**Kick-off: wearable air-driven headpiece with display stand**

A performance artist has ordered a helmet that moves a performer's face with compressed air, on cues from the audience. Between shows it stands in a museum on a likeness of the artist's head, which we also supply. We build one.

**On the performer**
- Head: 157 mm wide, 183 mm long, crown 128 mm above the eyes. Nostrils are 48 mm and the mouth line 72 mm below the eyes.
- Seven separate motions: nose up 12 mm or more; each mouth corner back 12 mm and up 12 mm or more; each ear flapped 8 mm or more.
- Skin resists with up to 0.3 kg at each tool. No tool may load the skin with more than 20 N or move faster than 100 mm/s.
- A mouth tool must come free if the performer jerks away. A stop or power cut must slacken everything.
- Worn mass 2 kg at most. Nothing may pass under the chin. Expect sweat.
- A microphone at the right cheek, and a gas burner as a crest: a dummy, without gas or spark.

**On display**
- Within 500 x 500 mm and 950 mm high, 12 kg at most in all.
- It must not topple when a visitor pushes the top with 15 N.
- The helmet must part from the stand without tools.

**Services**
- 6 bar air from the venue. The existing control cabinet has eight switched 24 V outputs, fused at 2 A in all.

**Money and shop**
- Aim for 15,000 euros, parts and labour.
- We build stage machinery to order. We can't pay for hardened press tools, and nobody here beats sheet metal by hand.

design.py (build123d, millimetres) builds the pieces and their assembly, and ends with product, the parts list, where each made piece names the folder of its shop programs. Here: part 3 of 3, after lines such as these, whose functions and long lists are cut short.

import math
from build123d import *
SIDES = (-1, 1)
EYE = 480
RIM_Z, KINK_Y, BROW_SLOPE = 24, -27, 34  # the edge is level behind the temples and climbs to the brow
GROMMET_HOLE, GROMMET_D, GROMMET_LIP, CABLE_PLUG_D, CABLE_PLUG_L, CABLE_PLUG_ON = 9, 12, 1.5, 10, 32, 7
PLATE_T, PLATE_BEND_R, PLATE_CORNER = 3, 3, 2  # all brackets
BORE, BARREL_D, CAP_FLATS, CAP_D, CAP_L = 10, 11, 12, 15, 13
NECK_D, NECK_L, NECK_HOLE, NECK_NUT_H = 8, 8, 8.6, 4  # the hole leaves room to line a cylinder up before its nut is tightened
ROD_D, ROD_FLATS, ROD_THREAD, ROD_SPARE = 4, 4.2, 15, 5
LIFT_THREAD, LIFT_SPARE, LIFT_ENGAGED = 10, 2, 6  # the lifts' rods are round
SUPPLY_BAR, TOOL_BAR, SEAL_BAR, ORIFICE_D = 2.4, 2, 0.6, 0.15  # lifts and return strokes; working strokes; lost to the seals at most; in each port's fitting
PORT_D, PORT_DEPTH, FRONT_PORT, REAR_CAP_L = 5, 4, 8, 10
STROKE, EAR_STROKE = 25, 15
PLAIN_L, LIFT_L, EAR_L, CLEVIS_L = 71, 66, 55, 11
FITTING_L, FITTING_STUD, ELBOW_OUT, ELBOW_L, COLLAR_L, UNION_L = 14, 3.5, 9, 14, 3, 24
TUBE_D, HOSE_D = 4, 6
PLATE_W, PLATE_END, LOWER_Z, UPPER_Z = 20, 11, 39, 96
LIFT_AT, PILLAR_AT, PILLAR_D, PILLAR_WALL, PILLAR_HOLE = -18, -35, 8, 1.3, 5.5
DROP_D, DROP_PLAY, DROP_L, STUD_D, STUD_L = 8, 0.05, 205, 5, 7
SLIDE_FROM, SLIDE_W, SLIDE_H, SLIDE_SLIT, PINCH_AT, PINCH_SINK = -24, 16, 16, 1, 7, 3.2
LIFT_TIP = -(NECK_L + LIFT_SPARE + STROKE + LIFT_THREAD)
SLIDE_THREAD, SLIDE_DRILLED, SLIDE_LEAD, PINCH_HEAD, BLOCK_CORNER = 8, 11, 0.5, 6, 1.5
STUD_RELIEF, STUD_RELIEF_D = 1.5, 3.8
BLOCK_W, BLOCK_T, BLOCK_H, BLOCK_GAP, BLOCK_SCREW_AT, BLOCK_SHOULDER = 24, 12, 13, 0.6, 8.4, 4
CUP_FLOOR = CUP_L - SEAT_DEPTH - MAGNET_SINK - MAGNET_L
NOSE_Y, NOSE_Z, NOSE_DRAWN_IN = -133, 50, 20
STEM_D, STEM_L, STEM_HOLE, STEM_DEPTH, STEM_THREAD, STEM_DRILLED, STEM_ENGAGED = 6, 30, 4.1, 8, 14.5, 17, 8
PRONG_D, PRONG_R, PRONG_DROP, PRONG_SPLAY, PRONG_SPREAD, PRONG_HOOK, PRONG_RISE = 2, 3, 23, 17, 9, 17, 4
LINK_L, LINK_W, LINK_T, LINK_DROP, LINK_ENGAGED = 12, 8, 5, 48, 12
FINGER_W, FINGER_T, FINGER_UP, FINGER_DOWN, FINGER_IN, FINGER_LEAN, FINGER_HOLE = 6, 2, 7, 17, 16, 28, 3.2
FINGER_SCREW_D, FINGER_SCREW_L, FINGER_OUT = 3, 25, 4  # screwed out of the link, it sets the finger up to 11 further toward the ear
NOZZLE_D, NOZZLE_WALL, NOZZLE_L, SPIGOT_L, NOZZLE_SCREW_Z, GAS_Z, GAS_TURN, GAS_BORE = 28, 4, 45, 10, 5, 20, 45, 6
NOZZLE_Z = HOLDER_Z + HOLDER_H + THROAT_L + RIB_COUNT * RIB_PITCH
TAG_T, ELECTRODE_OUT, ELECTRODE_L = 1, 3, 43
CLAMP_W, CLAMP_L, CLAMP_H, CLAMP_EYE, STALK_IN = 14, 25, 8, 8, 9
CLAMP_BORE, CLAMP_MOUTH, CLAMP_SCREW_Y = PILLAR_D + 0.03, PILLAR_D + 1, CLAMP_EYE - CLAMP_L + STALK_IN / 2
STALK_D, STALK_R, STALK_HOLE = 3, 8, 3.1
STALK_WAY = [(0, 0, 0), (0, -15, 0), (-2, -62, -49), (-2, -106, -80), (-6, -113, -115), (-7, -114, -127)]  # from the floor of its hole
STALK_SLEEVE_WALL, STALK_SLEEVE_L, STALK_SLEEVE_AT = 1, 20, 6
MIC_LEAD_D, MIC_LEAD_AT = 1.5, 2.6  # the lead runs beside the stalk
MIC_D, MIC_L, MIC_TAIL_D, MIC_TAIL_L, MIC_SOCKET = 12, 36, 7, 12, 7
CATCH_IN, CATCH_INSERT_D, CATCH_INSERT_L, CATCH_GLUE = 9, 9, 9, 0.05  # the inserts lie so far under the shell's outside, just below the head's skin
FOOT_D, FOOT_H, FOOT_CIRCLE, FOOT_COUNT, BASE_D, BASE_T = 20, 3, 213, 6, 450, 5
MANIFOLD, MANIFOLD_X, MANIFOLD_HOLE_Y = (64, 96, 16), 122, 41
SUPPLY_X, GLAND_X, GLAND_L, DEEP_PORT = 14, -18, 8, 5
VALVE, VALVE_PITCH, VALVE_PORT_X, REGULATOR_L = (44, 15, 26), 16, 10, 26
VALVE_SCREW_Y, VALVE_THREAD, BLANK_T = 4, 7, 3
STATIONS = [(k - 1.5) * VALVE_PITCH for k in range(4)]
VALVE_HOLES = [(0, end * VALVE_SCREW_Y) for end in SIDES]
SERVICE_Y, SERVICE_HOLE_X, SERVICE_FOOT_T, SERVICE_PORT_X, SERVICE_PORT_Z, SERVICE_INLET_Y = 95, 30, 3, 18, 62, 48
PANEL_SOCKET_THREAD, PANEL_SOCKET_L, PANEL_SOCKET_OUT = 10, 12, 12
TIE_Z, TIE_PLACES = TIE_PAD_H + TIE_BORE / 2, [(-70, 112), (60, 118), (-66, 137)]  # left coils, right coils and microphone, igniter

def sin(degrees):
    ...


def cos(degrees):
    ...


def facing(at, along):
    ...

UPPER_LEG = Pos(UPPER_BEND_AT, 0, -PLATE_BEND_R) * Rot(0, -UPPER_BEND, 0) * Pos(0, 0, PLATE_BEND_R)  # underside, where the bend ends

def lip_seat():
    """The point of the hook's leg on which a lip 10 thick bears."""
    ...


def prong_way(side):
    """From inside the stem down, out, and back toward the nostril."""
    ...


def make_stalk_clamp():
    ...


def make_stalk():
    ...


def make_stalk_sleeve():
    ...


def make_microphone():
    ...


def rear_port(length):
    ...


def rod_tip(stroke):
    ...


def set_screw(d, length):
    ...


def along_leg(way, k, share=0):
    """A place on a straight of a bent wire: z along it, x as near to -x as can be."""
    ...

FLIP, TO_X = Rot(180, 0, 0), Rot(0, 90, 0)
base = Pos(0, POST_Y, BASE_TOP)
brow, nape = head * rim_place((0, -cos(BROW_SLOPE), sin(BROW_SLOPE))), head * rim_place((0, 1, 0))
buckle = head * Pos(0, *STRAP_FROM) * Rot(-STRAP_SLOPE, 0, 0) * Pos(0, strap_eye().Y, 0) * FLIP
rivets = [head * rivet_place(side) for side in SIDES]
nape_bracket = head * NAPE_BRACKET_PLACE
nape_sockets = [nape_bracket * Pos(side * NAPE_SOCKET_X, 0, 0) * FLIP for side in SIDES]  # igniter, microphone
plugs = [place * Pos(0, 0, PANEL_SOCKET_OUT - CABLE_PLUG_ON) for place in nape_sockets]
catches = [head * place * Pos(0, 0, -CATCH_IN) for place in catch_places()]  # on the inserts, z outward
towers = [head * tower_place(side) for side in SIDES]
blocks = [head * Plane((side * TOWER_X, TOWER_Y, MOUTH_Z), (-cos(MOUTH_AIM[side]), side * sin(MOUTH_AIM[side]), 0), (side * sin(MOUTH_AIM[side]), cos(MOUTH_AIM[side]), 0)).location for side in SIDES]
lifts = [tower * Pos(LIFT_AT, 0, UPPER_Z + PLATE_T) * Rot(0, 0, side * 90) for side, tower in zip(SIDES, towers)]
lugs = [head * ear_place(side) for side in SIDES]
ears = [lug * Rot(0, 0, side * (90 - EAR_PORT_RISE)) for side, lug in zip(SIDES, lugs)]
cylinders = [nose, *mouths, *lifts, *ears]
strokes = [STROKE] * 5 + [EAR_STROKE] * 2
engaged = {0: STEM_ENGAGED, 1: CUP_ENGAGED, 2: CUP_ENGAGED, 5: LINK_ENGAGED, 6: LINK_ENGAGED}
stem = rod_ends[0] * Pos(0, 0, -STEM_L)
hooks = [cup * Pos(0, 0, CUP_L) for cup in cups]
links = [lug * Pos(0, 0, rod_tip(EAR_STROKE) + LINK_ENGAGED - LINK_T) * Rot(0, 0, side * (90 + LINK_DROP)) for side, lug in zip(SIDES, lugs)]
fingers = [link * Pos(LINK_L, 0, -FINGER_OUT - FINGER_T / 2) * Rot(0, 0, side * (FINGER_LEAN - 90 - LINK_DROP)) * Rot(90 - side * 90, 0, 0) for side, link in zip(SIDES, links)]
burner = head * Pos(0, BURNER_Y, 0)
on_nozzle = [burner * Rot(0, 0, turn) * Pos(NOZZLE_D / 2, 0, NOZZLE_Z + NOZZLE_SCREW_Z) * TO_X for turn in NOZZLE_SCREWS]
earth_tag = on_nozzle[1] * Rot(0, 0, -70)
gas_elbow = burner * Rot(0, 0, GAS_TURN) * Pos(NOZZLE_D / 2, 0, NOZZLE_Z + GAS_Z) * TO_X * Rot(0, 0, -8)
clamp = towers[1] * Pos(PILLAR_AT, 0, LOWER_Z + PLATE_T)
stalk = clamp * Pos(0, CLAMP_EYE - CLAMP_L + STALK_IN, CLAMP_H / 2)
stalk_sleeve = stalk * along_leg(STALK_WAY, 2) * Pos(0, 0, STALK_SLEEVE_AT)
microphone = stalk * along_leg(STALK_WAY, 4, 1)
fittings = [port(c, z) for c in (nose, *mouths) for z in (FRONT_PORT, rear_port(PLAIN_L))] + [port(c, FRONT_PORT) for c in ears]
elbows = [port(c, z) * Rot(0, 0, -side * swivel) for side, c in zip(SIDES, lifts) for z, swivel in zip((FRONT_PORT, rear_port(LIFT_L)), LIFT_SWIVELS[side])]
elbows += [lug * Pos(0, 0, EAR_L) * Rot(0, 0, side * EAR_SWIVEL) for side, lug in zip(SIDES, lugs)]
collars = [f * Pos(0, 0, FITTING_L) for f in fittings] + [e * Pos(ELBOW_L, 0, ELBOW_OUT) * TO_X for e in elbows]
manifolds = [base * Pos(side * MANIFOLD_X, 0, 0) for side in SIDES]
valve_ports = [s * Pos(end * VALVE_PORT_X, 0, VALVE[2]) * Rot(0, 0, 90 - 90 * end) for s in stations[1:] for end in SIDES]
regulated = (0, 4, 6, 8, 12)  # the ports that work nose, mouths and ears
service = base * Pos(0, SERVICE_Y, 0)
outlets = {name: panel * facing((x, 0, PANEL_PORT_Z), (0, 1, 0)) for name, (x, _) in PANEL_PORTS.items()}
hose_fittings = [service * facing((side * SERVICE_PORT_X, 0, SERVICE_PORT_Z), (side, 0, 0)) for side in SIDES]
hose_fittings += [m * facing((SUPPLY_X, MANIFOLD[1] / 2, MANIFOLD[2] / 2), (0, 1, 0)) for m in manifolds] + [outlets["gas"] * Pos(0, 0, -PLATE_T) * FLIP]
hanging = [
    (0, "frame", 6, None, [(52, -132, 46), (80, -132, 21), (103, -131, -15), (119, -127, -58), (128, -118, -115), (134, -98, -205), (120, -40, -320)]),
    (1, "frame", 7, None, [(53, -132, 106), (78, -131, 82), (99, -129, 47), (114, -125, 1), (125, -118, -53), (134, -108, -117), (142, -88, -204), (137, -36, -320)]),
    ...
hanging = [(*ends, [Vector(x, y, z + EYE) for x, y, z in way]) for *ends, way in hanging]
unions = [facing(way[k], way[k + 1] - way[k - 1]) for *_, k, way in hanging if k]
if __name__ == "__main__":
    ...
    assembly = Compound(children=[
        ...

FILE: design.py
        clamp * make_stalk_clamp(),  # Stalk clamp-1
        clamp * facing((0, PILLAR_D / 2 + 4, CLAMP_H / 2), (0, 1, 0)) * set_screw(3, 4),  # Clamp screw-1
        clamp * facing((STALK_D / 2 + 5, CLAMP_SCREW_Y, CLAMP_H / 2), (1, 0, 0)) * set_screw(3, 5),  # Stalk screw-1
        stalk * make_stalk(),  # Stalk-1
        stalk_sleeve * make_stalk_sleeve(),  # Stalk sleeve-1
        microphone * make_microphone(),  # Microphone-1
    ])

    # ================================================================ product
    def point(place, at=(0, 0, 0)):
        return [round(v, 3) for v in (place * Pos(at)).position]

    def way(place, along=(0, 0, 1)):
        return [round(v, 5) for v in Vector(point(place * Pos(Vector(along) * 1000))) / 1000 - place.position / 1000]

    def copies(piece, *numbers):
        return [f"{piece}-{n}" for n in numbers]

    def thread(d, pitch, start, end, male=False):
        return {"male": male, "d": d, "pitch": pitch, "from": list(start), "to": list(end)}

    def made(piece, material, finish, *threads):
        return piece, {"folder": piece.lower().replace(" ", "_"), "material": material, "finish": finish, **({"threads": list(threads)} if threads else {})}

    def bought(piece, name, material=None, finish=None, grams=None, *threads):
        more = {"material": material, "finish": finish, "grams": grams, "threads": list(threads)}
        return piece, {"bought": name, **{key: value for key, value in more.items() if value}}

    STAINLESS, TURNED, ALUMINIUM, BRIGHT, BLACK = "stainless steel 304", "stainless steel 303", "aluminium 6061-T6", "polished stainless steel", "black anodise"
    CYLINDER, LIFTER, EAR_CYLINDER = (f"double-acting pen air cylinder, {BORE} bore, {kind}, {SEAL_BAR} to 7 bar" for kind in (
        f"{STROKE} stroke, non-rotating hexagon rod, side ports", f"{STROKE} stroke, round rod, rear clevis", f"{EAR_STROKE} stroke, non-rotating hexagon rod, port in the tail"))
    PUSH_IN, TERMINAL = f"push-in fitting M5 for 4 mm tube, with a {ORIFICE_D} orifice", "plug-in valve terminal, 4 stations"
    neck_thread, stud = thread(NECK_D, 1, (0, 0, 0), (0, 0, -NECK_L), True), thread(PORT_D, 0.8, (0, 0, 0), (0, 0, -FITTING_STUD), True)

    def side_port(z):
        return thread(PORT_D, 0.8, (CAP_FLATS / 2, 0, z), (CAP_FLATS / 2 - PORT_DEPTH, 0, z))

    def rod_thread(stroke):
        return thread(ROD_D, 0.7, (0, 0, rod_tip(stroke) + ROD_THREAD), (0, 0, rod_tip(stroke)), True)

    pieces = dict([
        made("Base plate", "mild steel S235", "black paint"),
        made("Foot flange", ALUMINIUM, "aluminium"),
        made("Post", STAINLESS, BRIGHT),
        made("Head socket", ALUMINIUM, "aluminium"),
        made("Display head", "resin", "#e08a38 plastic"),
        made("Catch screw", TURNED, "stainless steel", thread(STUD_D, 0.8, (0, 0, -STUD_RELIEF), (0, 0, -STUD_L), True)),
        bought("Catch insert", "threaded insert M5, 9 outside, 9 long, to glue in", "brass", "brass", 3, thread(STUD_D, 0.8, (0, 0, 0), (0, 0, -CATCH_INSERT_L))),
        made("Connector panel", STAINLESS, "stainless steel"),
        made("Shell", STAINLESS, BRIGHT),
        *(made(pad, "foam", "#5a3026 foam") for pad in ("Brow pad", "Nape pad", "Crown pad")),
        made("Brow rim", STAINLESS, BRIGHT),
        made("Nape rim", STAINLESS, BRIGHT),
        made("Nape strap", "fabric", "black fabric"),
        made("Lower plate", STAINLESS, BRIGHT),
        made("Upper plate", STAINLESS, BRIGHT),
        made("Nape bracket", STAINLESS, BRIGHT),
        made("Pillar", STAINLESS, BRIGHT),
        made("Slide block", ALUMINIUM, BLACK, thread(ROD_D, 0.7, (LIFT_AT, 0, SLIDE_H), (LIFT_AT, 0, SLIDE_H - SLIDE_THREAD))),
        made("Drop rod", TURNED, BRIGHT, thread(STUD_D, 0.8, (0, 0, -STUD_RELIEF), (0, 0, -STUD_L), True)),
        made("Mouth block", ALUMINIUM, "aluminium", thread(STUD_D, 0.8, (0, BLOCK_H, 0), (0, BARREL_D / 2, 0))),
        made("Mouth cap", ALUMINIUM, "aluminium"),
        made("Coupling cup", "stainless steel 430", "stainless steel", thread(ROD_D, 0.7, (0, 0, 0), (0, 0, CUP_FLOOR))),
        made("Coupling keeper", "stainless steel 430", "stainless steel"),
        made("Mouth hook", STAINLESS, BRIGHT),
        made("Nose bracket", STAINLESS, BRIGHT),
        made("Nose stem", TURNED, BRIGHT, thread(ROD_D, 0.7, (0, 0, STEM_L), (0, 0, STEM_L - STEM_THREAD))),
        made("Left prong", STAINLESS, BRIGHT),
        made("Right prong", STAINLESS, BRIGHT),
        made("Ear lug", STAINLESS, BRIGHT),
        made("Ear link", ALUMINIUM, BLACK, thread(ROD_D, 0.7, (0, 0, LINK_T), (0, 0, 0)), thread(FINGER_SCREW_D, 0.5, (LINK_L, 0, LINK_T), (LINK_L, 0, 0))),
        made("Ear finger", STAINLESS, "stainless steel"),
        made("Mast strip", STAINLESS, "#322c2a paint"),
        made("Burner holder", ALUMINIUM, BLACK),
        made("Burner body", ALUMINIUM, BLACK),
        made("Burner nozzle", ALUMINIUM, BLACK),
        made("Stalk clamp", ALUMINIUM, "aluminium"),
        made("Stalk", STAINLESS, BRIGHT),
        bought("Nose cylinder", CYLINDER, STAINLESS, "chrome", 25, neck_thread, side_port(FRONT_PORT), side_port(rear_port(PLAIN_L))),
        bought("Mouth cylinder", CYLINDER, STAINLESS, "chrome", 25, side_port(FRONT_PORT), side_port(rear_port(PLAIN_L))),  # held by its barrel: the neck stays free
        bought("Lift cylinder", LIFTER, STAINLESS, "chrome", 26, neck_thread, side_port(FRONT_PORT), side_port(rear_port(LIFT_L))),
        bought("Ear cylinder", EAR_CYLINDER, STAINLESS, "chrome", 21, neck_thread, side_port(FRONT_PORT), thread(PORT_D, 0.8, (0, 0, EAR_L), (0, 0, EAR_L - PORT_DEPTH))),
        bought("Piston", CYLINDER, STAINLESS, "chrome", 10, rod_thread(STROKE)),
        bought("Lift piston", LIFTER, STAINLESS, "chrome", 9, thread(ROD_D, 0.7, (0, 0, LIFT_TIP + LIFT_THREAD), (0, 0, LIFT_TIP), True)),
        bought("Ear piston", EAR_CYLINDER, STAINLESS, "chrome", 9, rod_thread(EAR_STROKE)),
        *(bought(piece, unit, "sintered bronze", "bronze", 0.6) for piece, unit in (("Rod bush", CYLINDER), ("Lift rod bush", LIFTER), ("Hexagon bush", EAR_CYLINDER))),
        *(bought(f"{kind}{piece}".capitalize(), unit, *look) for kind, unit in (("", CYLINDER), ("lift ", LIFTER), ("ear ", EAR_CYLINDER)) for piece, *look in (
            ("rod seal", "rubber NBR", "black rubber", 0.03), ("piston seal", "rubber NBR", "black rubber", 0.06), ("buffer", "PA6", "white plastic", 0.06))),
        bought("Guide bush", "flanged plain bush 8 x 10 x 9.5, ISO 3547, tinned steel with PTFE lining", "steel DC01", "zinc steel", 2.6),
        bought("Tube fitting", PUSH_IN, "brass", "chrome", 3, stud),
        bought("Tube elbow", PUSH_IN, "brass", "chrome", 4, stud),
        bought("Release collar", PUSH_IN, "acetal (POM)", "#c8381e plastic", 0.2),
        bought("Tube union", "barbed union with two nuts for 4 x 2.5 tube", "brass", "chrome", 2),
        bought("Valve fitting", "push-in fitting M5 for 4 mm tube, full bore", "brass", "chrome", 3, stud),
        bought("Hose fitting", "push-in fitting M5 for 6 mm tube", "brass", "chrome", 5, stud),
        bought("Hose elbow", "push-in elbow M5 for 6 mm tube", "PBT-GF30", "black plastic", 4, stud),
        bought("Hook sleeve", "dip-moulded silicone cap for 3 mm wire", "silicone", "#c0502c rubber", 1),
        bought("Nose tip", "silicone ball tip 11, to snap over a 3.5 head on 2 mm wire", "silicone", "#c8382c rubber", 0.8),
        bought("Ear pad", "silicone end cap for 6 x 2 flat", "silicone", "#c0502c rubber", 0.3),
        bought("Stalk sleeve", "silicone sleeve 3.5 x 1 x 20", "silicone", "#e8e0d8 rubber", 0.4),
        bought("Strap buckle", "curved side-release clip for 20 mm webbing, adjustable at both ends", "acetal (POM)", "black plastic", 6),
        bought("Hose grommet", "grommet for 6 mm hose, 9 hole in 3 sheet", "rubber", "black rubber", 0.4),
        bought("Cable plug", "M8 cable connector, 3 pins, keyed, 60 V 3 A", "PA6", "black plastic", 6, thread(8, 1, (0, 0, 0), (0, 0, CABLE_PLUG_ON))),
        bought("Tie mount", "self-adhesive mount 19 x 19 with cable tie", "PA6", "black plastic", 1.5),
        bought("Electrode", "spark electrode with ceramic body and fixing tag", "ceramic", "#d8b890 plastic", 3),
        bought("Earth tag", "crimp ring tag M3", "copper", "brass", 0.5),
        bought("Microphone", "electret headset microphone 12 mm, 5 V 1 mA", "ABS", "black plastic", 8),
        bought("Manifold", TERMINAL, ALUMINIUM, "aluminium", 220, thread(PORT_D, 0.8, (SUPPLY_X, MANIFOLD[1] / 2, MANIFOLD[2] / 2), (SUPPLY_X, MANIFOLD[1] / 2 - DEEP_PORT, MANIFOLD[2] / 2)),
               *(thread(3, 0.5, (x, station + y, MANIFOLD[2]), (x, station + y, MANIFOLD[2] - VALVE_THREAD)) for station in STATIONS for x, y in VALVE_HOLES)),
        bought("Valve", "plug-in 5/2 monostable solenoid valve 24 V 1 W, 1.5 to 7 bar, ports M5", ALUMINIUM, "dark grey paint", 50, *(thread(PORT_D, 0.8, (side * VALVE_PORT_X, 0, VALVE[2]), (side * VALVE_PORT_X, 0, VALVE[2] - DEEP_PORT)) for side in SIDES)),
        bought("Blanking plate", "blanking plate for one valve station", ALUMINIUM, "aluminium", 5),
        bought("Branch regulator", f"miniature relieving pressure regulator with back-flow, set to {TOOL_BAR} bar, M5 for 4 mm tube", "brass", "chrome", 15, stud),
        bought("Service unit", f"air service unit: 5 um filter, regulator {SUPPLY_BAR} bar, gauge, relief 3 bar, soft-start dump valve 24 V 1 W", ALUMINIUM, "dark grey paint", 240,
               *(thread(PORT_D, 0.8, (side * SERVICE_PORT_X, 0, SERVICE_PORT_Z), (side * (SERVICE_PORT_X - DEEP_PORT), 0, SERVICE_PORT_Z)) for side in SIDES)),
        bought("Coil socket", "M12 panel socket, 12 pins, 30 V 1.5 A", "brass", "chrome", 12, thread(12, 1, (0, 0, 0), (0, 0, -PANEL_SOCKET_THREAD), True)),
        bought("Small socket", "M8 panel socket, 3 pins, 60 V 3 A", "brass", "chrome", 6, thread(8, 1, (0, 0, 0), (0, 0, -PANEL_SOCKET_THREAD), True)),
        bought("Nape socket", "M8 panel connector, 3 pins, keyed, 60 V 3 A", "brass", "chrome", 6, thread(8, 1, (0, 0, 0), (0, 0, -PANEL_SOCKET_THREAD), True),
               thread(8, 1, (0, 0, PANEL_SOCKET_OUT - CABLE_PLUG_ON), (0, 0, PANEL_SOCKET_OUT), True)),
        *(bought(piece, name, finish="stainless steel") for piece, name in {
            "Flange screw": "ISO4762 M5x12", "Post screw": "ISO4026 M5x6", "Manifold screw": "ISO4762 M4x20", "Base screw": "ISO4762 M4x8",
            "Valve screw": "ISO4762 M3x30", "Blanking screw": "ISO4762 M3x8", "Pillar screw": "ISO4762 M5x65", "Dome nut": "DIN1587 M5", "Pinch screw": "ISO4762 M3x12", "Block screw": "ISO7380 M3x20",
            "Coil socket nut": "ISO4035 M12x1", "Small socket nut": "ISO4035 M8x1", "Neck nut": "ISO4035 M8x1", "Lift rod nut": "ISO4032 M4",
            "Rod nut": "ISO4035 M4", "Finger nut": "ISO4032 M3", "Finger screw": "ISO7380 M3x25", "Burner screw": "ISO4762 M4x12",
            "Strap rivet": "RIVET 4x4", "Strap washer": "ISO7089 M4", "Mast washer": "ISO7089 M3",
            "Mast screw": "ISO7380 M3x10", "Nozzle screw": "ISO7380 M3x10", "Clamp screw": "ISO4026 M3x4", "Stalk screw": "ISO4026 M3x5"}.items()),
        bought("Magnet", "MAGNET 8x4"),  # neodymium N42
        bought("Rubber foot", "FOOT 20x3")])

    # The parts of the seven cylinders, in the order of their places.
    axes = ["nose", "left mouth", "right mouth", "left lift", "right lift", "left ear", "right ear"]
    barrels = ["Nose cylinder-1"] + copies("Mouth cylinder", 1, 2) + copies("Lift cylinder", 1, 2) + copies("Ear cylinder", 1, 2)
    rods = copies("Piston", 1, 2, 3) + copies("Lift piston", 1, 2) + copies("Ear piston", 1, 2)
    bushes = copies("Rod bush", 1, 2, 3) + copies("Lift rod bush", 1, 2) + copies("Hexagon bush", 1, 2)

    def of_cylinder(k, piece, each=1):
        name, before = (piece, k) if k < 3 else (f"Lift {piece.lower()}", k - 3) if k < 5 else (f"Ear {piece.lower()}", k - 5)
        return copies(name, *range(each * before + 1, each * (before + 1) + 1))

    fixed = [[barrels[k], bushes[k], *of_cylinder(k, "Rod seal"), *of_cylinder(k, "Buffer", 2)] for k in range(7)]
    moving = [[rods[k], *of_cylinder(k, "Piston seal", 2)] for k in range(7)]
    nuts = copies("Rod nut", 1, 2, 3) + copies("Lift rod nut", 1, 2) + copies("Rod nut", 4, 5)

    bodies = {"frame": ["Base plate-1"], "nose": [*moving[0], nuts[0], "Nose stem-1", "Left prong-1", "Right prong-1", *copies("Nose tip", 1, 2)]}
    for n, name in enumerate(("left", "right"), 1):
        ports = (2 * n + 1, 2 * n + 2)
        bodies[f"{name} lift"] = [*moving[n + 2], nuts[n + 2], *(f"{piece}-{n}" for piece in ("Slide block", "Pinch screw", "Drop rod", "Mouth block", "Mouth cap")),
                                  *copies("Block screw", 2 * n - 1, 2 * n), *fixed[n], *copies("Tube fitting", *ports), *copies("Release collar", *ports)]
        bodies[f"{name} mouth"] = [*moving[n], nuts[n], *(f"{piece}-{n}" for piece in ("Coupling cup", "Magnet", "Coupling keeper", "Mouth hook", "Hook sleeve"))]
        bodies[f"{name} ear"] = [*moving[n + 4], nuts[n + 4], *(f"{piece}-{n}" for piece in ("Ear link", "Ear finger", "Ear pad", "Finger screw")), *copies("Finger nut", 2 * n - 1, 2 * n)]

    # As drawn, the tools are set off the face, as on display. On a wearer they are set to work by hand; each setting is listed as a clamp or thread, not as a joint
    #   Nose: slacken the neck nut and slide the cylinder to the back of its slot. Only the last 14 of the stroke then pull; whole turns of the stem on its rod add up to 5 or take off 4.
    #   Mouth: slacken the pinch screw, swing the unit in to 67 degrees and lower it by 28; turn the cup until the hook's leg lies level toward the lips, and lock its nut;
    #     slide the barrel in its block until only the last 15 of the stroke pull. The cup then just clears the lips, and the lift raises their corner by 15 at most.
    #   Ear: slacken the lock nut and screw the finger out until it flaps the ear by about 10.
    # Each coupling is pulled on a gauge; a few hundredths lapped off the keeper's face lower its hold, off the cup's rim raise it.
    # Across its air gap the magnet holds 19 N, under the 20 N that a lip may be given. The keeper tips off the cup's rim at 14 N of the lip's pull,
    # or at 8 to 12 N across the rod, so no more than that ever bends the rod. Against the cylinder's rated pull it still bears 4 N across.
    # The straps are drawn up to 25 N each. With the weight they press the pads on with 60 N, which holds 3.3 N m against the 1.2 N m of the skin's pull.
    # Pinch screws take 0.6 N m, block screws 0.3 N m. Drop rod studs, block, mast, nozzle and set screws go in with medium threadlocker.
    # Every axis counts plus as its rod draws in.
    carriers = ["frame", "left lift", "right lift"] + ["frame"] * 4
    ranges = [[-NOSE_DRAWN_IN, STROKE - NOSE_DRAWN_IN]] + [[0, stroke] for stroke in strokes[1:]]
    joints = [{"name": axes[k], "type": "slide", "on": carriers[k], "moves": axes[k], "at": point(cylinders[k]), "axis": way(cylinders[k]), "range": ranges[k]} for k in (0, 3, 4, 1, 2, 5, 6)]
    stops = [{"joint": axes[k], "at": ranges[k][end], "between": [rods[k], of_cylinder(k, "Buffer", 2)[end]]} for k in range(7) for end in (0, 1)]
    # Newtons a bar on the rod side, and each axis's working pressure; the rated force is what the seals leave
    pulls = [(math.pi / 4 * BORE ** 2 - (ROD_FLATS ** 2 * cos(30) if k in engaged else math.pi / 4 * ROD_D ** 2)) / 10 for k in range(7)]
    bars = [TOOL_BAR if k in engaged else SUPPLY_BAR for k in range(7)]
    drives = [{"joint": axes[k], "by": [barrels[k], rods[k]], "rated": round((bar - SEAL_BAR) * pull, 1), "peak": round(bar * pull, 1), "speed": 45} for k, (pull, bar) in enumerate(zip(pulls, bars))]

    welded = ["Brow rim-1", "Nape rim-1", "Nose bracket-1", "Mast strip-1", "Nape bracket-1", *(f"{piece}-{n}" for piece in ("Lower plate", "Upper plate", "Ear lug") for n in (1, 2))]
    joins = [[copy, "Shell-1", "weld"] for copy in welded]  # TIG; tower plates are welded and reamed with their pillar bolted in, and it comes out again for polishing
    pads = ["Crown pad-1", "Brow pad-1", "Nape pad-1"]
    joins += [[pad, "Shell-1", "glue"] for pad in pads] + [[pad, "Display head-1", "rests"] for pad in pads]  # the foam is self-adhesive
    joins += [[strap, "Strap buckle-1", "clamp"] for strap in copies("Nape strap", 1, 2)]
    joins += [["Hose grommet-1", "Nape bracket-1", "snap"], ["Head socket-1", "Display head-1", "glue"],
              *([copy, "Display head-1", "glue"] for copy in copies("Catch insert", 1, 2, 3)),
              ["Left prong-1", "Nose stem-1", "solder"], ["Right prong-1", "Nose stem-1", "solder"],  # tin-silver solder: the drawn wire keeps its strength
              ["Nose tip-1", "Left prong-1", "snap"], ["Nose tip-2", "Right prong-1", "snap"],  # and sealed with silicone adhesive
              ["Stalk sleeve-1", "Stalk-1", "press"], ["Microphone-1", "Stalk-1", "glue"]]
    feet = copies("Rubber foot", *range(1, FOOT_COUNT + 1))
    joins += [[copy, "Base plate-1", "glue"] for copy in feet + copies("Tie mount", 1, 2, 3)]
    joins += [[copy, barrel, "press"] for barrel, bush_copy, _, *buffers in fixed for copy in (bush_copy, *buffers)]
    for n in (1, 2):
        joins += [[f"Guide bush-{2 * n - 1}", f"Lower plate-{n}", "press"], [f"Guide bush-{2 * n}", f"Upper plate-{n}", "press"],
                  [f"Slide block-{n}", f"Drop rod-{n}", "clamp"], [f"Mouth block-{n}", f"Mouth cylinder-{n}", "clamp"], [f"Mouth cap-{n}", f"Mouth cylinder-{n}", "clamp"],
                  [f"Magnet-{n}", f"Coupling cup-{n}", "glue"], [f"Coupling keeper-{n}", f"Magnet-{n}", "magnet"], [f"Mouth hook-{n}", f"Coupling keeper-{n}", "solder"],  # hard silver solder
                  [f"Hook sleeve-{n}", f"Mouth hook-{n}", "press"], [f"Ear pad-{n}", f"Ear finger-{n}", "press"]]

    def run(d, finish, start, between_ends, end, body="frame"):
        """A tube or lead that leaves the place start along its z, passes the points, and enters the place end against its z."""
        points = [start.position, *map(Vector, between_ends), end.position]
        ways = [way(start), *([round(v, 4) for v in ((b - a).normalized() + (c - b).normalized()).normalized()] for a, b, c in zip(points, points[1:], points[2:])), way(end, (0, 0, -1))]
        return {"d": d, "finish": finish, "through": [[body if k == 0 else "frame", [round(v, 2) for v in p], w] for k, (p, w) in enumerate(zip(points, ways))]}

    def on_head(*points):
        return [(x, y, z + EYE) for x, y, z in points]

    # Supplies. Compressor, computer, relay board, safety relay and 24 V supply stand in a cabinet of their own; the stand ends at its connectors.
    # Air, 6 bar, at the service unit's coupling: filter, regulator (2.4 bar, relief at 3), dump valve, and a 6 mm hose to each valve terminal.
    # Right terminal: nose, right mouth, right lift, right ear. Left terminal: left mouth, left lift, left ear.
    #   Each 5/2 valve feeds both ports of its cylinder through two 4 mm tubes. Unpowered, it feeds the port away from its coil, which goes to the side
    #   that slackens the tool: the rear port of nose, mouth and lift, the front port of an ear. The working side of nose, mouths and ears has a regulator at 2 bar.
    #   The tubes fill and vent freely; the orifice at each cylinder port meters both ways, to 34 mm/s in and 45 out. A tool that slips is caught by its own air within 7 mm.
    #   The tubes have their length for display; on stage the same ports take long ones.
    # 24 V, 0.35 A of the cabinet's fused 2 A, at the coil socket: one relay output for each of the seven valve coils and the dump valve (42 mA each), and a common return.
    #   The wearer's hold-to-run switch and the emergency stop open this rail in the cabinet, and the dump valve then vents every cylinder.
    # 5 V, 1 mA, from the mixing desk at the microphone's socket. The burner is inert: its hose and igniter leads end at the panel.
    #   The helmet's own leads end in the two sockets at the nape, where the stand's leads or the stage's plug in; hose and tubes come out of their push-in fittings.
    # There are no encoders or brakes: each axis runs open loop until a buffer, or the skin against the set pressure, stops it.
    cables, PALE, spare_unions = [], "#f2d8b8 plastic", iter(unions)
    for k, body, valve_port, joined_at, points in hanging:
        start, end = collars[k] * Pos(0, 0, COLLAR_L), valve_ports[valve_port] * Pos(0, 0, REGULATOR_L if valve_port in regulated else FITTING_L)
        if joined_at:
            union = next(spare_unions)
            cables += [run(TUBE_D, PALE, start, points[:joined_at], union * FLIP * Pos(0, 0, UNION_L / 2), body), run(TUBE_D, PALE, union * Pos(0, 0, UNION_L / 2), points[joined_at + 1:], end)]
        else:
            cables += [run(TUBE_D, PALE, start, points, end, body)]
    mouth_of = [place * Pos(0, 0, FITTING_L) for place in hose_fittings]
    inside = {name: place * Pos(0, 0, -PANEL_SOCKET_L) * FLIP for name, place in outlets.items()}
    nape_terminals, plug_tails = [place * Pos(0, 0, -PANEL_SOCKET_L) * FLIP for place in nape_sockets], [place * Pos(0, 0, CABLE_PLUG_L) for place in plugs]

    def tied(k, across=0, way=1):
        """Three points in line through a tie mount."""
        return [point(base, (TIE_PLACES[k][0] + way * x, TIE_PLACES[k][1] + across, TIE_Z + 0.1)) for x in (-5, 0, 5)]

    glands = [m * facing((GLAND_X, MANIFOLD[1] / 2 + GLAND_L, MANIFOLD[2] / 2), (0, 1, 0)) for m in manifolds]
    cables += [
        run(HOSE_D, "#2a6fb0 plastic", mouth_of[0], [(-78, 112, 52), (-106, 102, 24)], mouth_of[2]),
        run(HOSE_D, "#2a6fb0 plastic", mouth_of[1], [(95, 114, 52), (133, 102, 24)], mouth_of[3]),
        run(4, "black rubber", glands[0], [(-130, 100, 14), (-104, 119, 14), *tied(0), (-38, 125, 16), (-16, 138, 26)], inside["coils"]),
        run(4, "black rubber", glands[1], [(101, 100, 14), (86, 123, 14), *tied(1, -0.8, -1), (20, 127, 16), (-4, 139, 26)], inside["coils"]),
        run(3, "black rubber", service * facing((-11, 25, SERVICE_PORT_Z + 12), (-1, 0, 0)), [(-30, 134, 66), (-20, 142, 42)], inside["coils"]),
        run(HOSE_D, "#17618c plastic", gas_elbow * Pos(ELBOW_L, 0, ELBOW_OUT) * TO_X,
            [*on_head((25, -2, 275), (32, 16, 238), (36, 52, 186), (18, 98, 122)), *(point(nape_bracket, (0, 0, z)) for z in (28, 8, -5, -25)),
             *on_head((3, 109, -30), (6, 98, -105), (6, 66, -220), (22, 66, -330), (40, 104, -370), (41, 122, -406), (38, 136, -436))], mouth_of[4]),
        run(2.5, "#c04a44 plastic", earth_tag * Pos(10, 0, 1.5) * TO_X,
            on_head((-19, -41, 294), (-27, -37, 274), (-38, -34, 248), (-41, -32, 224), (-33, -31, 198), (-17, -29, 182), (-7, -13, 173), (-20, 4, 177), (-40, 20, 169),
                    (-38, 60, 143), (-22, 102, 88)), nape_terminals[0]),
        run(2.5, "#c04a44 plastic", on_nozzle[0] * Pos(ELECTRODE_L, 0, ELECTRODE_OUT) * TO_X,
            on_head((-20, -29, 230), (-20, -30, 198), (-14, -27, 177), (-7, -12, 166), (-19, 4, 170), (-37, 20, 163), (-34, 60, 141), (-18, 101, 88)), nape_terminals[0]),
        run(2.5, "#c04a44 plastic", plug_tails[0] * Pos(-1.3, 0, 0),
            on_head((-16, 108, -30), (-8, 94, -110), (-7, 62, -220), (-24, 66, -330), (-60, 122, -375), (-90, 143, -420), (-90, 148, -455)) + [*tied(2, 1.3), (-42, 150, 22)], inside["igniter"]),
        run(2.5, "#c04a44 plastic", plug_tails[0] * Pos(1.3, 0, 0),
            on_head((-13, 108, -30), (-5, 94, -110), (-4, 62, -220), (-20, 64, -330), (-58, 118, -377), (-89, 139, -421), (-90, 145, -455)) + [*tied(2, -1.3), (-40, 147, 22)], inside["igniter"]),
        run(MIC_LEAD_D, "#c8c0b8 plastic", microphone * Pos(MIC_LEAD_AT, 0, -MIC_SOCKET) * FLIP,
            [*(point(stalk * along_leg(STALK_WAY, 3, share), (MIC_LEAD_AT + 1.5, 0, 0)) for share in (0.7, 0)),
             *(point(stalk_sleeve, (MIC_LEAD_AT, 0, z)) for z in (STALK_SLEEVE_L + 4, STALK_SLEEVE_L, 0, -4)),
             *(point(stalk * along_leg(STALK_WAY, 1, share), (MIC_LEAD_AT + 0.5, 0, 0)) for share in (0.8, 0.2)),
             *on_head((87, -57, 62), (90, -53, 80), (88, -51, 98), (80, -38, 107), (70, -4, 106), (57, 46, 103), (38, 82, 88), (21, 104, 76))], nape_terminals[1]),
        run(MIC_LEAD_D, "#c8c0b8 plastic", plug_tails[1],
            on_head((16, 108, -30), (14, 92, -110), (12, 72, -220), (14, 84, -330), (56, 130, -385), (81, 135, -430), (80, 131, -457)) + [*tied(1, 2, -1), (30, 133, 17), (16, 146, 27)], inside["microphone"])]

    def put(names, place=Pos(), along=(0, 0, 1), travel=30, **more):
        return {"put": [names] if isinstance(names, str) else list(names), "from": way(place, along), "travel": travel, **more}

    BACK, FRONT, UNDER = (0, 1, 0), (0, -1, 0), (0, 0, -1)
    stand = [{"put": ["Base plate-1"]}, put(feet, along=UNDER), put("Foot flange-1"), put(copies("Flange screw", 1, 2, 3, 4)),
             put(copies("Manifold", 1, 2)), put(copies("Manifold screw", 1, 2, 3, 4)),
             put(["Blanking plate-1", *copies("Valve", *range(1, 8))]), put([*copies("Blanking screw", 1, 2), *copies("Valve screw", *range(1, 15))], travel=35),
             put(copies("Branch regulator", *range(1, 6))), put(copies("Valve fitting", *range(1, 10))), put("Post-1", travel=50), put(copies("Post screw", 1, 2), along=BACK),
             put("Service unit-1"), put(copies("Base screw", 1, 2)), put(copies("Tie mount", 1, 2, 3)),
             {"group": "panel", "steps": [{"put": ["Connector panel-1"]}, put("Coil socket-1", along=BACK), put("Coil socket nut-1", along=FRONT),
                                          put(copies("Small socket", 1, 2), along=BACK), put(copies("Small socket nut", 1, 2), along=FRONT)]},
             put("@panel", along=BACK), put(copies("Base screw", 3, 4)), *(put(f"Hose fitting-{k + 1}", place, travel=10) for k, place in enumerate(hose_fittings)),
             {"group": "head", "steps": [{"put": ["Display head-1"]}, put("Head socket-1", along=UNDER, travel=70),
                                         *(put(f"Catch insert-{n}", place, travel=12) for n, place in enumerate(catches, 1))]}, put("@head", travel=70), put("Post screw-3", along=BACK)]

    def cylinder_in(k, nut_number):
        return [put(fixed[k] + moving[k], cylinders[k], travel=60), put(f"Neck nut-{nut_number}", cylinders[k], UNDER, 45), put(nuts[k], cylinders[k], UNDER, ROD_THREAD + 2)]

    # Where a piece has no room to spin, its mate is turned: the drop rod into the mouth block, the lift's rod into the slide block,
    # and the whole ear cylinder into its link before the neck nut is tightened. The steps give only the straight move
    groups, helmet = [], [{"put": ["Shell-1"]}, put(["Brow rim-1"], along=(0, -sin(BROW_SLOPE), -cos(BROW_SLOPE))), put("Nape rim-1", along=UNDER),
                          put("Nose bracket-1", along=FRONT), put("Mast strip-1"), put("Nape bracket-1", along=BACK)]
    for n, (side, tower, lug) in enumerate(zip(SIDES, towers, lugs), 1):
        helmet += [put(f"Ear lug-{n}", lug, (0, side, 0)), put(f"Lower plate-{n}", tower, (1, 0, 0)), put(f"Upper plate-{n}", tower * UPPER_LEG, (1, 0, 0))]
    helmet += [put("Crown pad-1", along=UNDER, travel=120), put("Brow pad-1", brow, UNDER), put("Nape pad-1", along=UNDER)]
    for n, rivet in enumerate(rivets, 1):
        helmet += [*(put(copy, rivet, UNDER, 8) for copy in (f"Strap washer-{2 * n - 1}", f"Nape strap-{n}", f"Strap washer-{2 * n}")), put(f"Strap rivet-{n}", rivet, travel=10)]
    helmet += [put("Hose grommet-1", travel=10), put(copies("Nape socket", 1, 2), along=UNDER, travel=20), put(copies("Small socket nut", 3, 4), travel=12)]
    groups += [{"group": "right pillar", "steps": [{"put": ["Pillar-2"]}, put("Stalk clamp-1", along=UNDER, travel=12), put("Clamp screw-1", clamp, BACK, 10)]}]
    for n, (side, tower, block, lift) in enumerate(zip(SIDES, towers, blocks, lifts), 1):
        k = n + 2
        groups += [{"group": f"mouth hook {n}", "steps": [{"put": [f"Coupling keeper-{n}"]}, put(f"Mouth hook-{n}", hooks[n - 1], travel=10), {"put": [f"Hook sleeve-{n}"], "along": f"Mouth hook-{n}"}]},
                   {"group": f"ear finger {n}", "steps": [{"put": [f"Finger screw-{n}"]}, *(put(copy, links[n - 1]) for copy in (f"Ear finger-{n}", f"Finger nut-{2 * n - 1}", f"Ear link-{n}", f"Finger nut-{2 * n}")),
                                                          put(f"Ear pad-{n}", fingers[n - 1], FRONT)]}]
        helmet += [put(copies("Guide bush", 2 * n - 1, 2 * n), travel=12), put("Pillar-1" if n == 1 else "@right pillar", tower, (0, -side, 0)),
                   put(f"Pillar screw-{n}", travel=70), put(f"Dome nut-{n}", along=UNDER, travel=12),
                   put(f"Slide block-{n}", tower, (1, 0, 0), 45), put(f"Drop rod-{n}", travel=220), put(f"Mouth block-{n}", along=UNDER, travel=12),
                   put([f"Neck nut-{n + 1}", nuts[k]], tower, (0, -side, 0)), put(fixed[k] + moving[k], travel=55), put(f"Pinch screw-{n}", tower, BACK, 15),
                   put(fixed[n] + moving[n], along=UNDER, travel=20), put(f"Mouth cap-{n}", along=UNDER, travel=20), put(copies("Block screw", 2 * n - 1, 2 * n), along=UNDER),
                   put(nuts[n], block, UNDER, ROD_THREAD), put(f"Coupling cup-{n}", block, UNDER, ROD_THREAD), put(f"Magnet-{n}", block, UNDER, 12), put(f"@mouth hook {n}", block, UNDER, 8),
                   *cylinder_in(n + 4, n + 3), put(f"@ear finger {n}", ears[n - 1], UNDER, ROD_THREAD)]
    groups += [{"group": "nose fork", "steps": [{"put": ["Nose stem-1"]}, put("Left prong-1", along=UNDER, travel=12), put("Right prong-1", along=UNDER, travel=12),
                                                put(copies("Nose tip", 1, 2), along=Vector(0, PRONG_HOOK, PRONG_RISE).normalized(), travel=12)]},
               {"group": "burner", "steps": [{"put": ["Burner body-1"]}, put("Burner nozzle-1"), put("Electrode-1", on_nozzle[0]), put("Earth tag-1", on_nozzle[1]),
                                             *(put(f"Nozzle screw-{k + 1}", place) for k, place in enumerate(on_nozzle)), put("Hose elbow-1", gas_elbow)]},
               {"group": "microphone", "steps": [{"put": ["Stalk-1"]}, {"put": ["Stalk sleeve-1"], "along": "Stalk-1"}, put("Microphone-1", microphone, travel=12)]}]
    helmet += [*cylinder_in(0, 1), put("@nose fork", along=UNDER, travel=10),
               put("Burner holder-1", along=BACK), put(copies("Mast washer", 1, 2), along=FRONT), put(copies("Mast screw", 1, 2), along=FRONT), put("@burner"), put("Burner screw-1", along=(1, 0, 0)),
               put("@microphone", clamp, FRONT, 15), put("Stalk screw-1", clamp, (1, 0, 0), 8)]
    helmet += [put([copy, f"Release collar-{k + 1}"], place, travel=8) for k, (copy, place) in enumerate(zip(copies("Tube fitting", *range(1, 9)) + copies("Tube elbow", *range(1, 7)), fittings + elbows))]
    # The helmet goes on aslant with its straps open; they are then threaded through the buckle and drawn up.
    order = [*stand, *groups, {"group": "helmet", "steps": helmet}, {"put": ["@helmet"], "path": [(0, 13, 28), (0, 13, 260)]},
             *(put(f"Catch screw-{n}", place) for n, place in enumerate(catches, 1)),
             put("Strap buckle-1", buckle, FRONT, 15), put(copies("Cable plug", 1, 2), along=UNDER, travel=12),
             *(put(f"Tube union-{n}", place, travel=UNION_L / 2) for n, place in enumerate(unions, 1))]  # pushed on the tubes' ends

    def both(axis, left, right=None):
        return {f"left {axis}": left, f"right {axis}": left if right is None else right}

    nose_down, nose_up = ranges[0]
    product = {
        "name": "Epizoo pneumatic headpiece on its display head",
        "yearly": 1,
        "pieces": pieces, "bodies": bodies, "joins": joins, "joints": joints, "stops": stops, "drives": drives, "cables": cables, "order": order,
        "tools": [{"on": "Nose stem-1", "at": point(stem, (0, *prong_way(1)[3][1:])), "payload_kg": 0.3},  # the pull of the skin
                  *({"on": f"Mouth hook-{n}", "at": point(place, lip_seat()), "payload_kg": 0.3} for n, place in enumerate(hooks, 1)),
                  *({"on": f"Ear finger-{n}", "at": point(place, (FINGER_W / 2 - FINGER_DOWN, -FINGER_IN, 0)), "payload_kg": 0.3} for n, place in enumerate(fingers, 1))],
        "show": [{"move": {"nose": nose_down, **both("ear", EAR_STROKE)}, "seconds": 1.1},
                 {"move": {"nose": nose_up, **both("ear", 0)}, "seconds": 1.3},
                 {"move": both("mouth", STROKE), "seconds": 1.3},
                 {"move": {**both("lift", STROKE), **both("ear", EAR_STROKE)}, "seconds": 1.3},
                 {"move": {**both("lift", 0, STROKE), **both("mouth", 0, STROKE), **both("ear", 0, EAR_STROKE), "nose": nose_down}, "seconds": 1.5},
                 {"move": {**both("lift", STROKE, 0), **both("mouth", STROKE, 0), **both("ear", EAR_STROKE, 0), "nose": nose_up}, "seconds": 1.5},
                 {"move": {**both("lift", STROKE), **both("mouth", STROKE), **both("ear", EAR_STROKE), "nose": nose_down}, "seconds": 1.5},
                 {"move": {**both("lift", 0), **both("mouth", 0), **both("ear", 0), "nose": 0}, "seconds": 1.6}],
        "spec": {"grams": 11200, "volts": 24, "watts": 8,
                 # Tools stalled at their full pressure, the most that the coupling passes across the rod, and knocks. The stand tips at 24 N on the burner's top.
                 "loads": [*({"on": f"{name} prong-1", "newtons": drives[0]["peak"] / 2, "way": UNDER, "at": point(stem, prong_way(side)[3])} for side, name in zip(SIDES, ("Left", "Right"))),
                           {"on": "Mouth hook-2", "newtons": drives[2]["peak"], "way": way(hooks[1]), "at": point(hooks[1], lip_seat())},
                           {"on": "Mouth hook-1", "newtons": 12, "way": UNDER, "at": point(hooks[0], lip_seat())},
                           {"on": "Ear finger-2", "newtons": round(TOOL_BAR * math.pi / 4 * BORE ** 2 / 10, 1), "way": way(ears[1]), "at": point(fingers[1], (FINGER_W / 2 - FINGER_DOWN, -FINGER_IN, 0))},
                           {"on": "Burner nozzle-1", "newtons": 15, "way": BACK, "at": point(burner, (0, -NOZZLE_D / 2, NOZZLE_Z + NOZZLE_L))},
                           {"on": "Mouth block-2", "newtons": 30, "way": (-1, 0, 0), "at": point(blocks[1], (0, BLOCK_H / 2, 0))},
                           {"on": "Upper plate-2", "newtons": 50, "way": UNDER, "at": point(towers[1], (PLATE_END, 0, UPPER_Z + PLATE_T))}],
                 "flows": [{"of": "air", "bar": SUPPLY_BAR, "in": point(service, (0, SERVICE_INLET_Y - 1, SERVICE_PORT_Z)), "out": point(place, (0, 0, FITTING_L - 1)), "bore": 2} for place in hose_fittings[:2]]},
    }
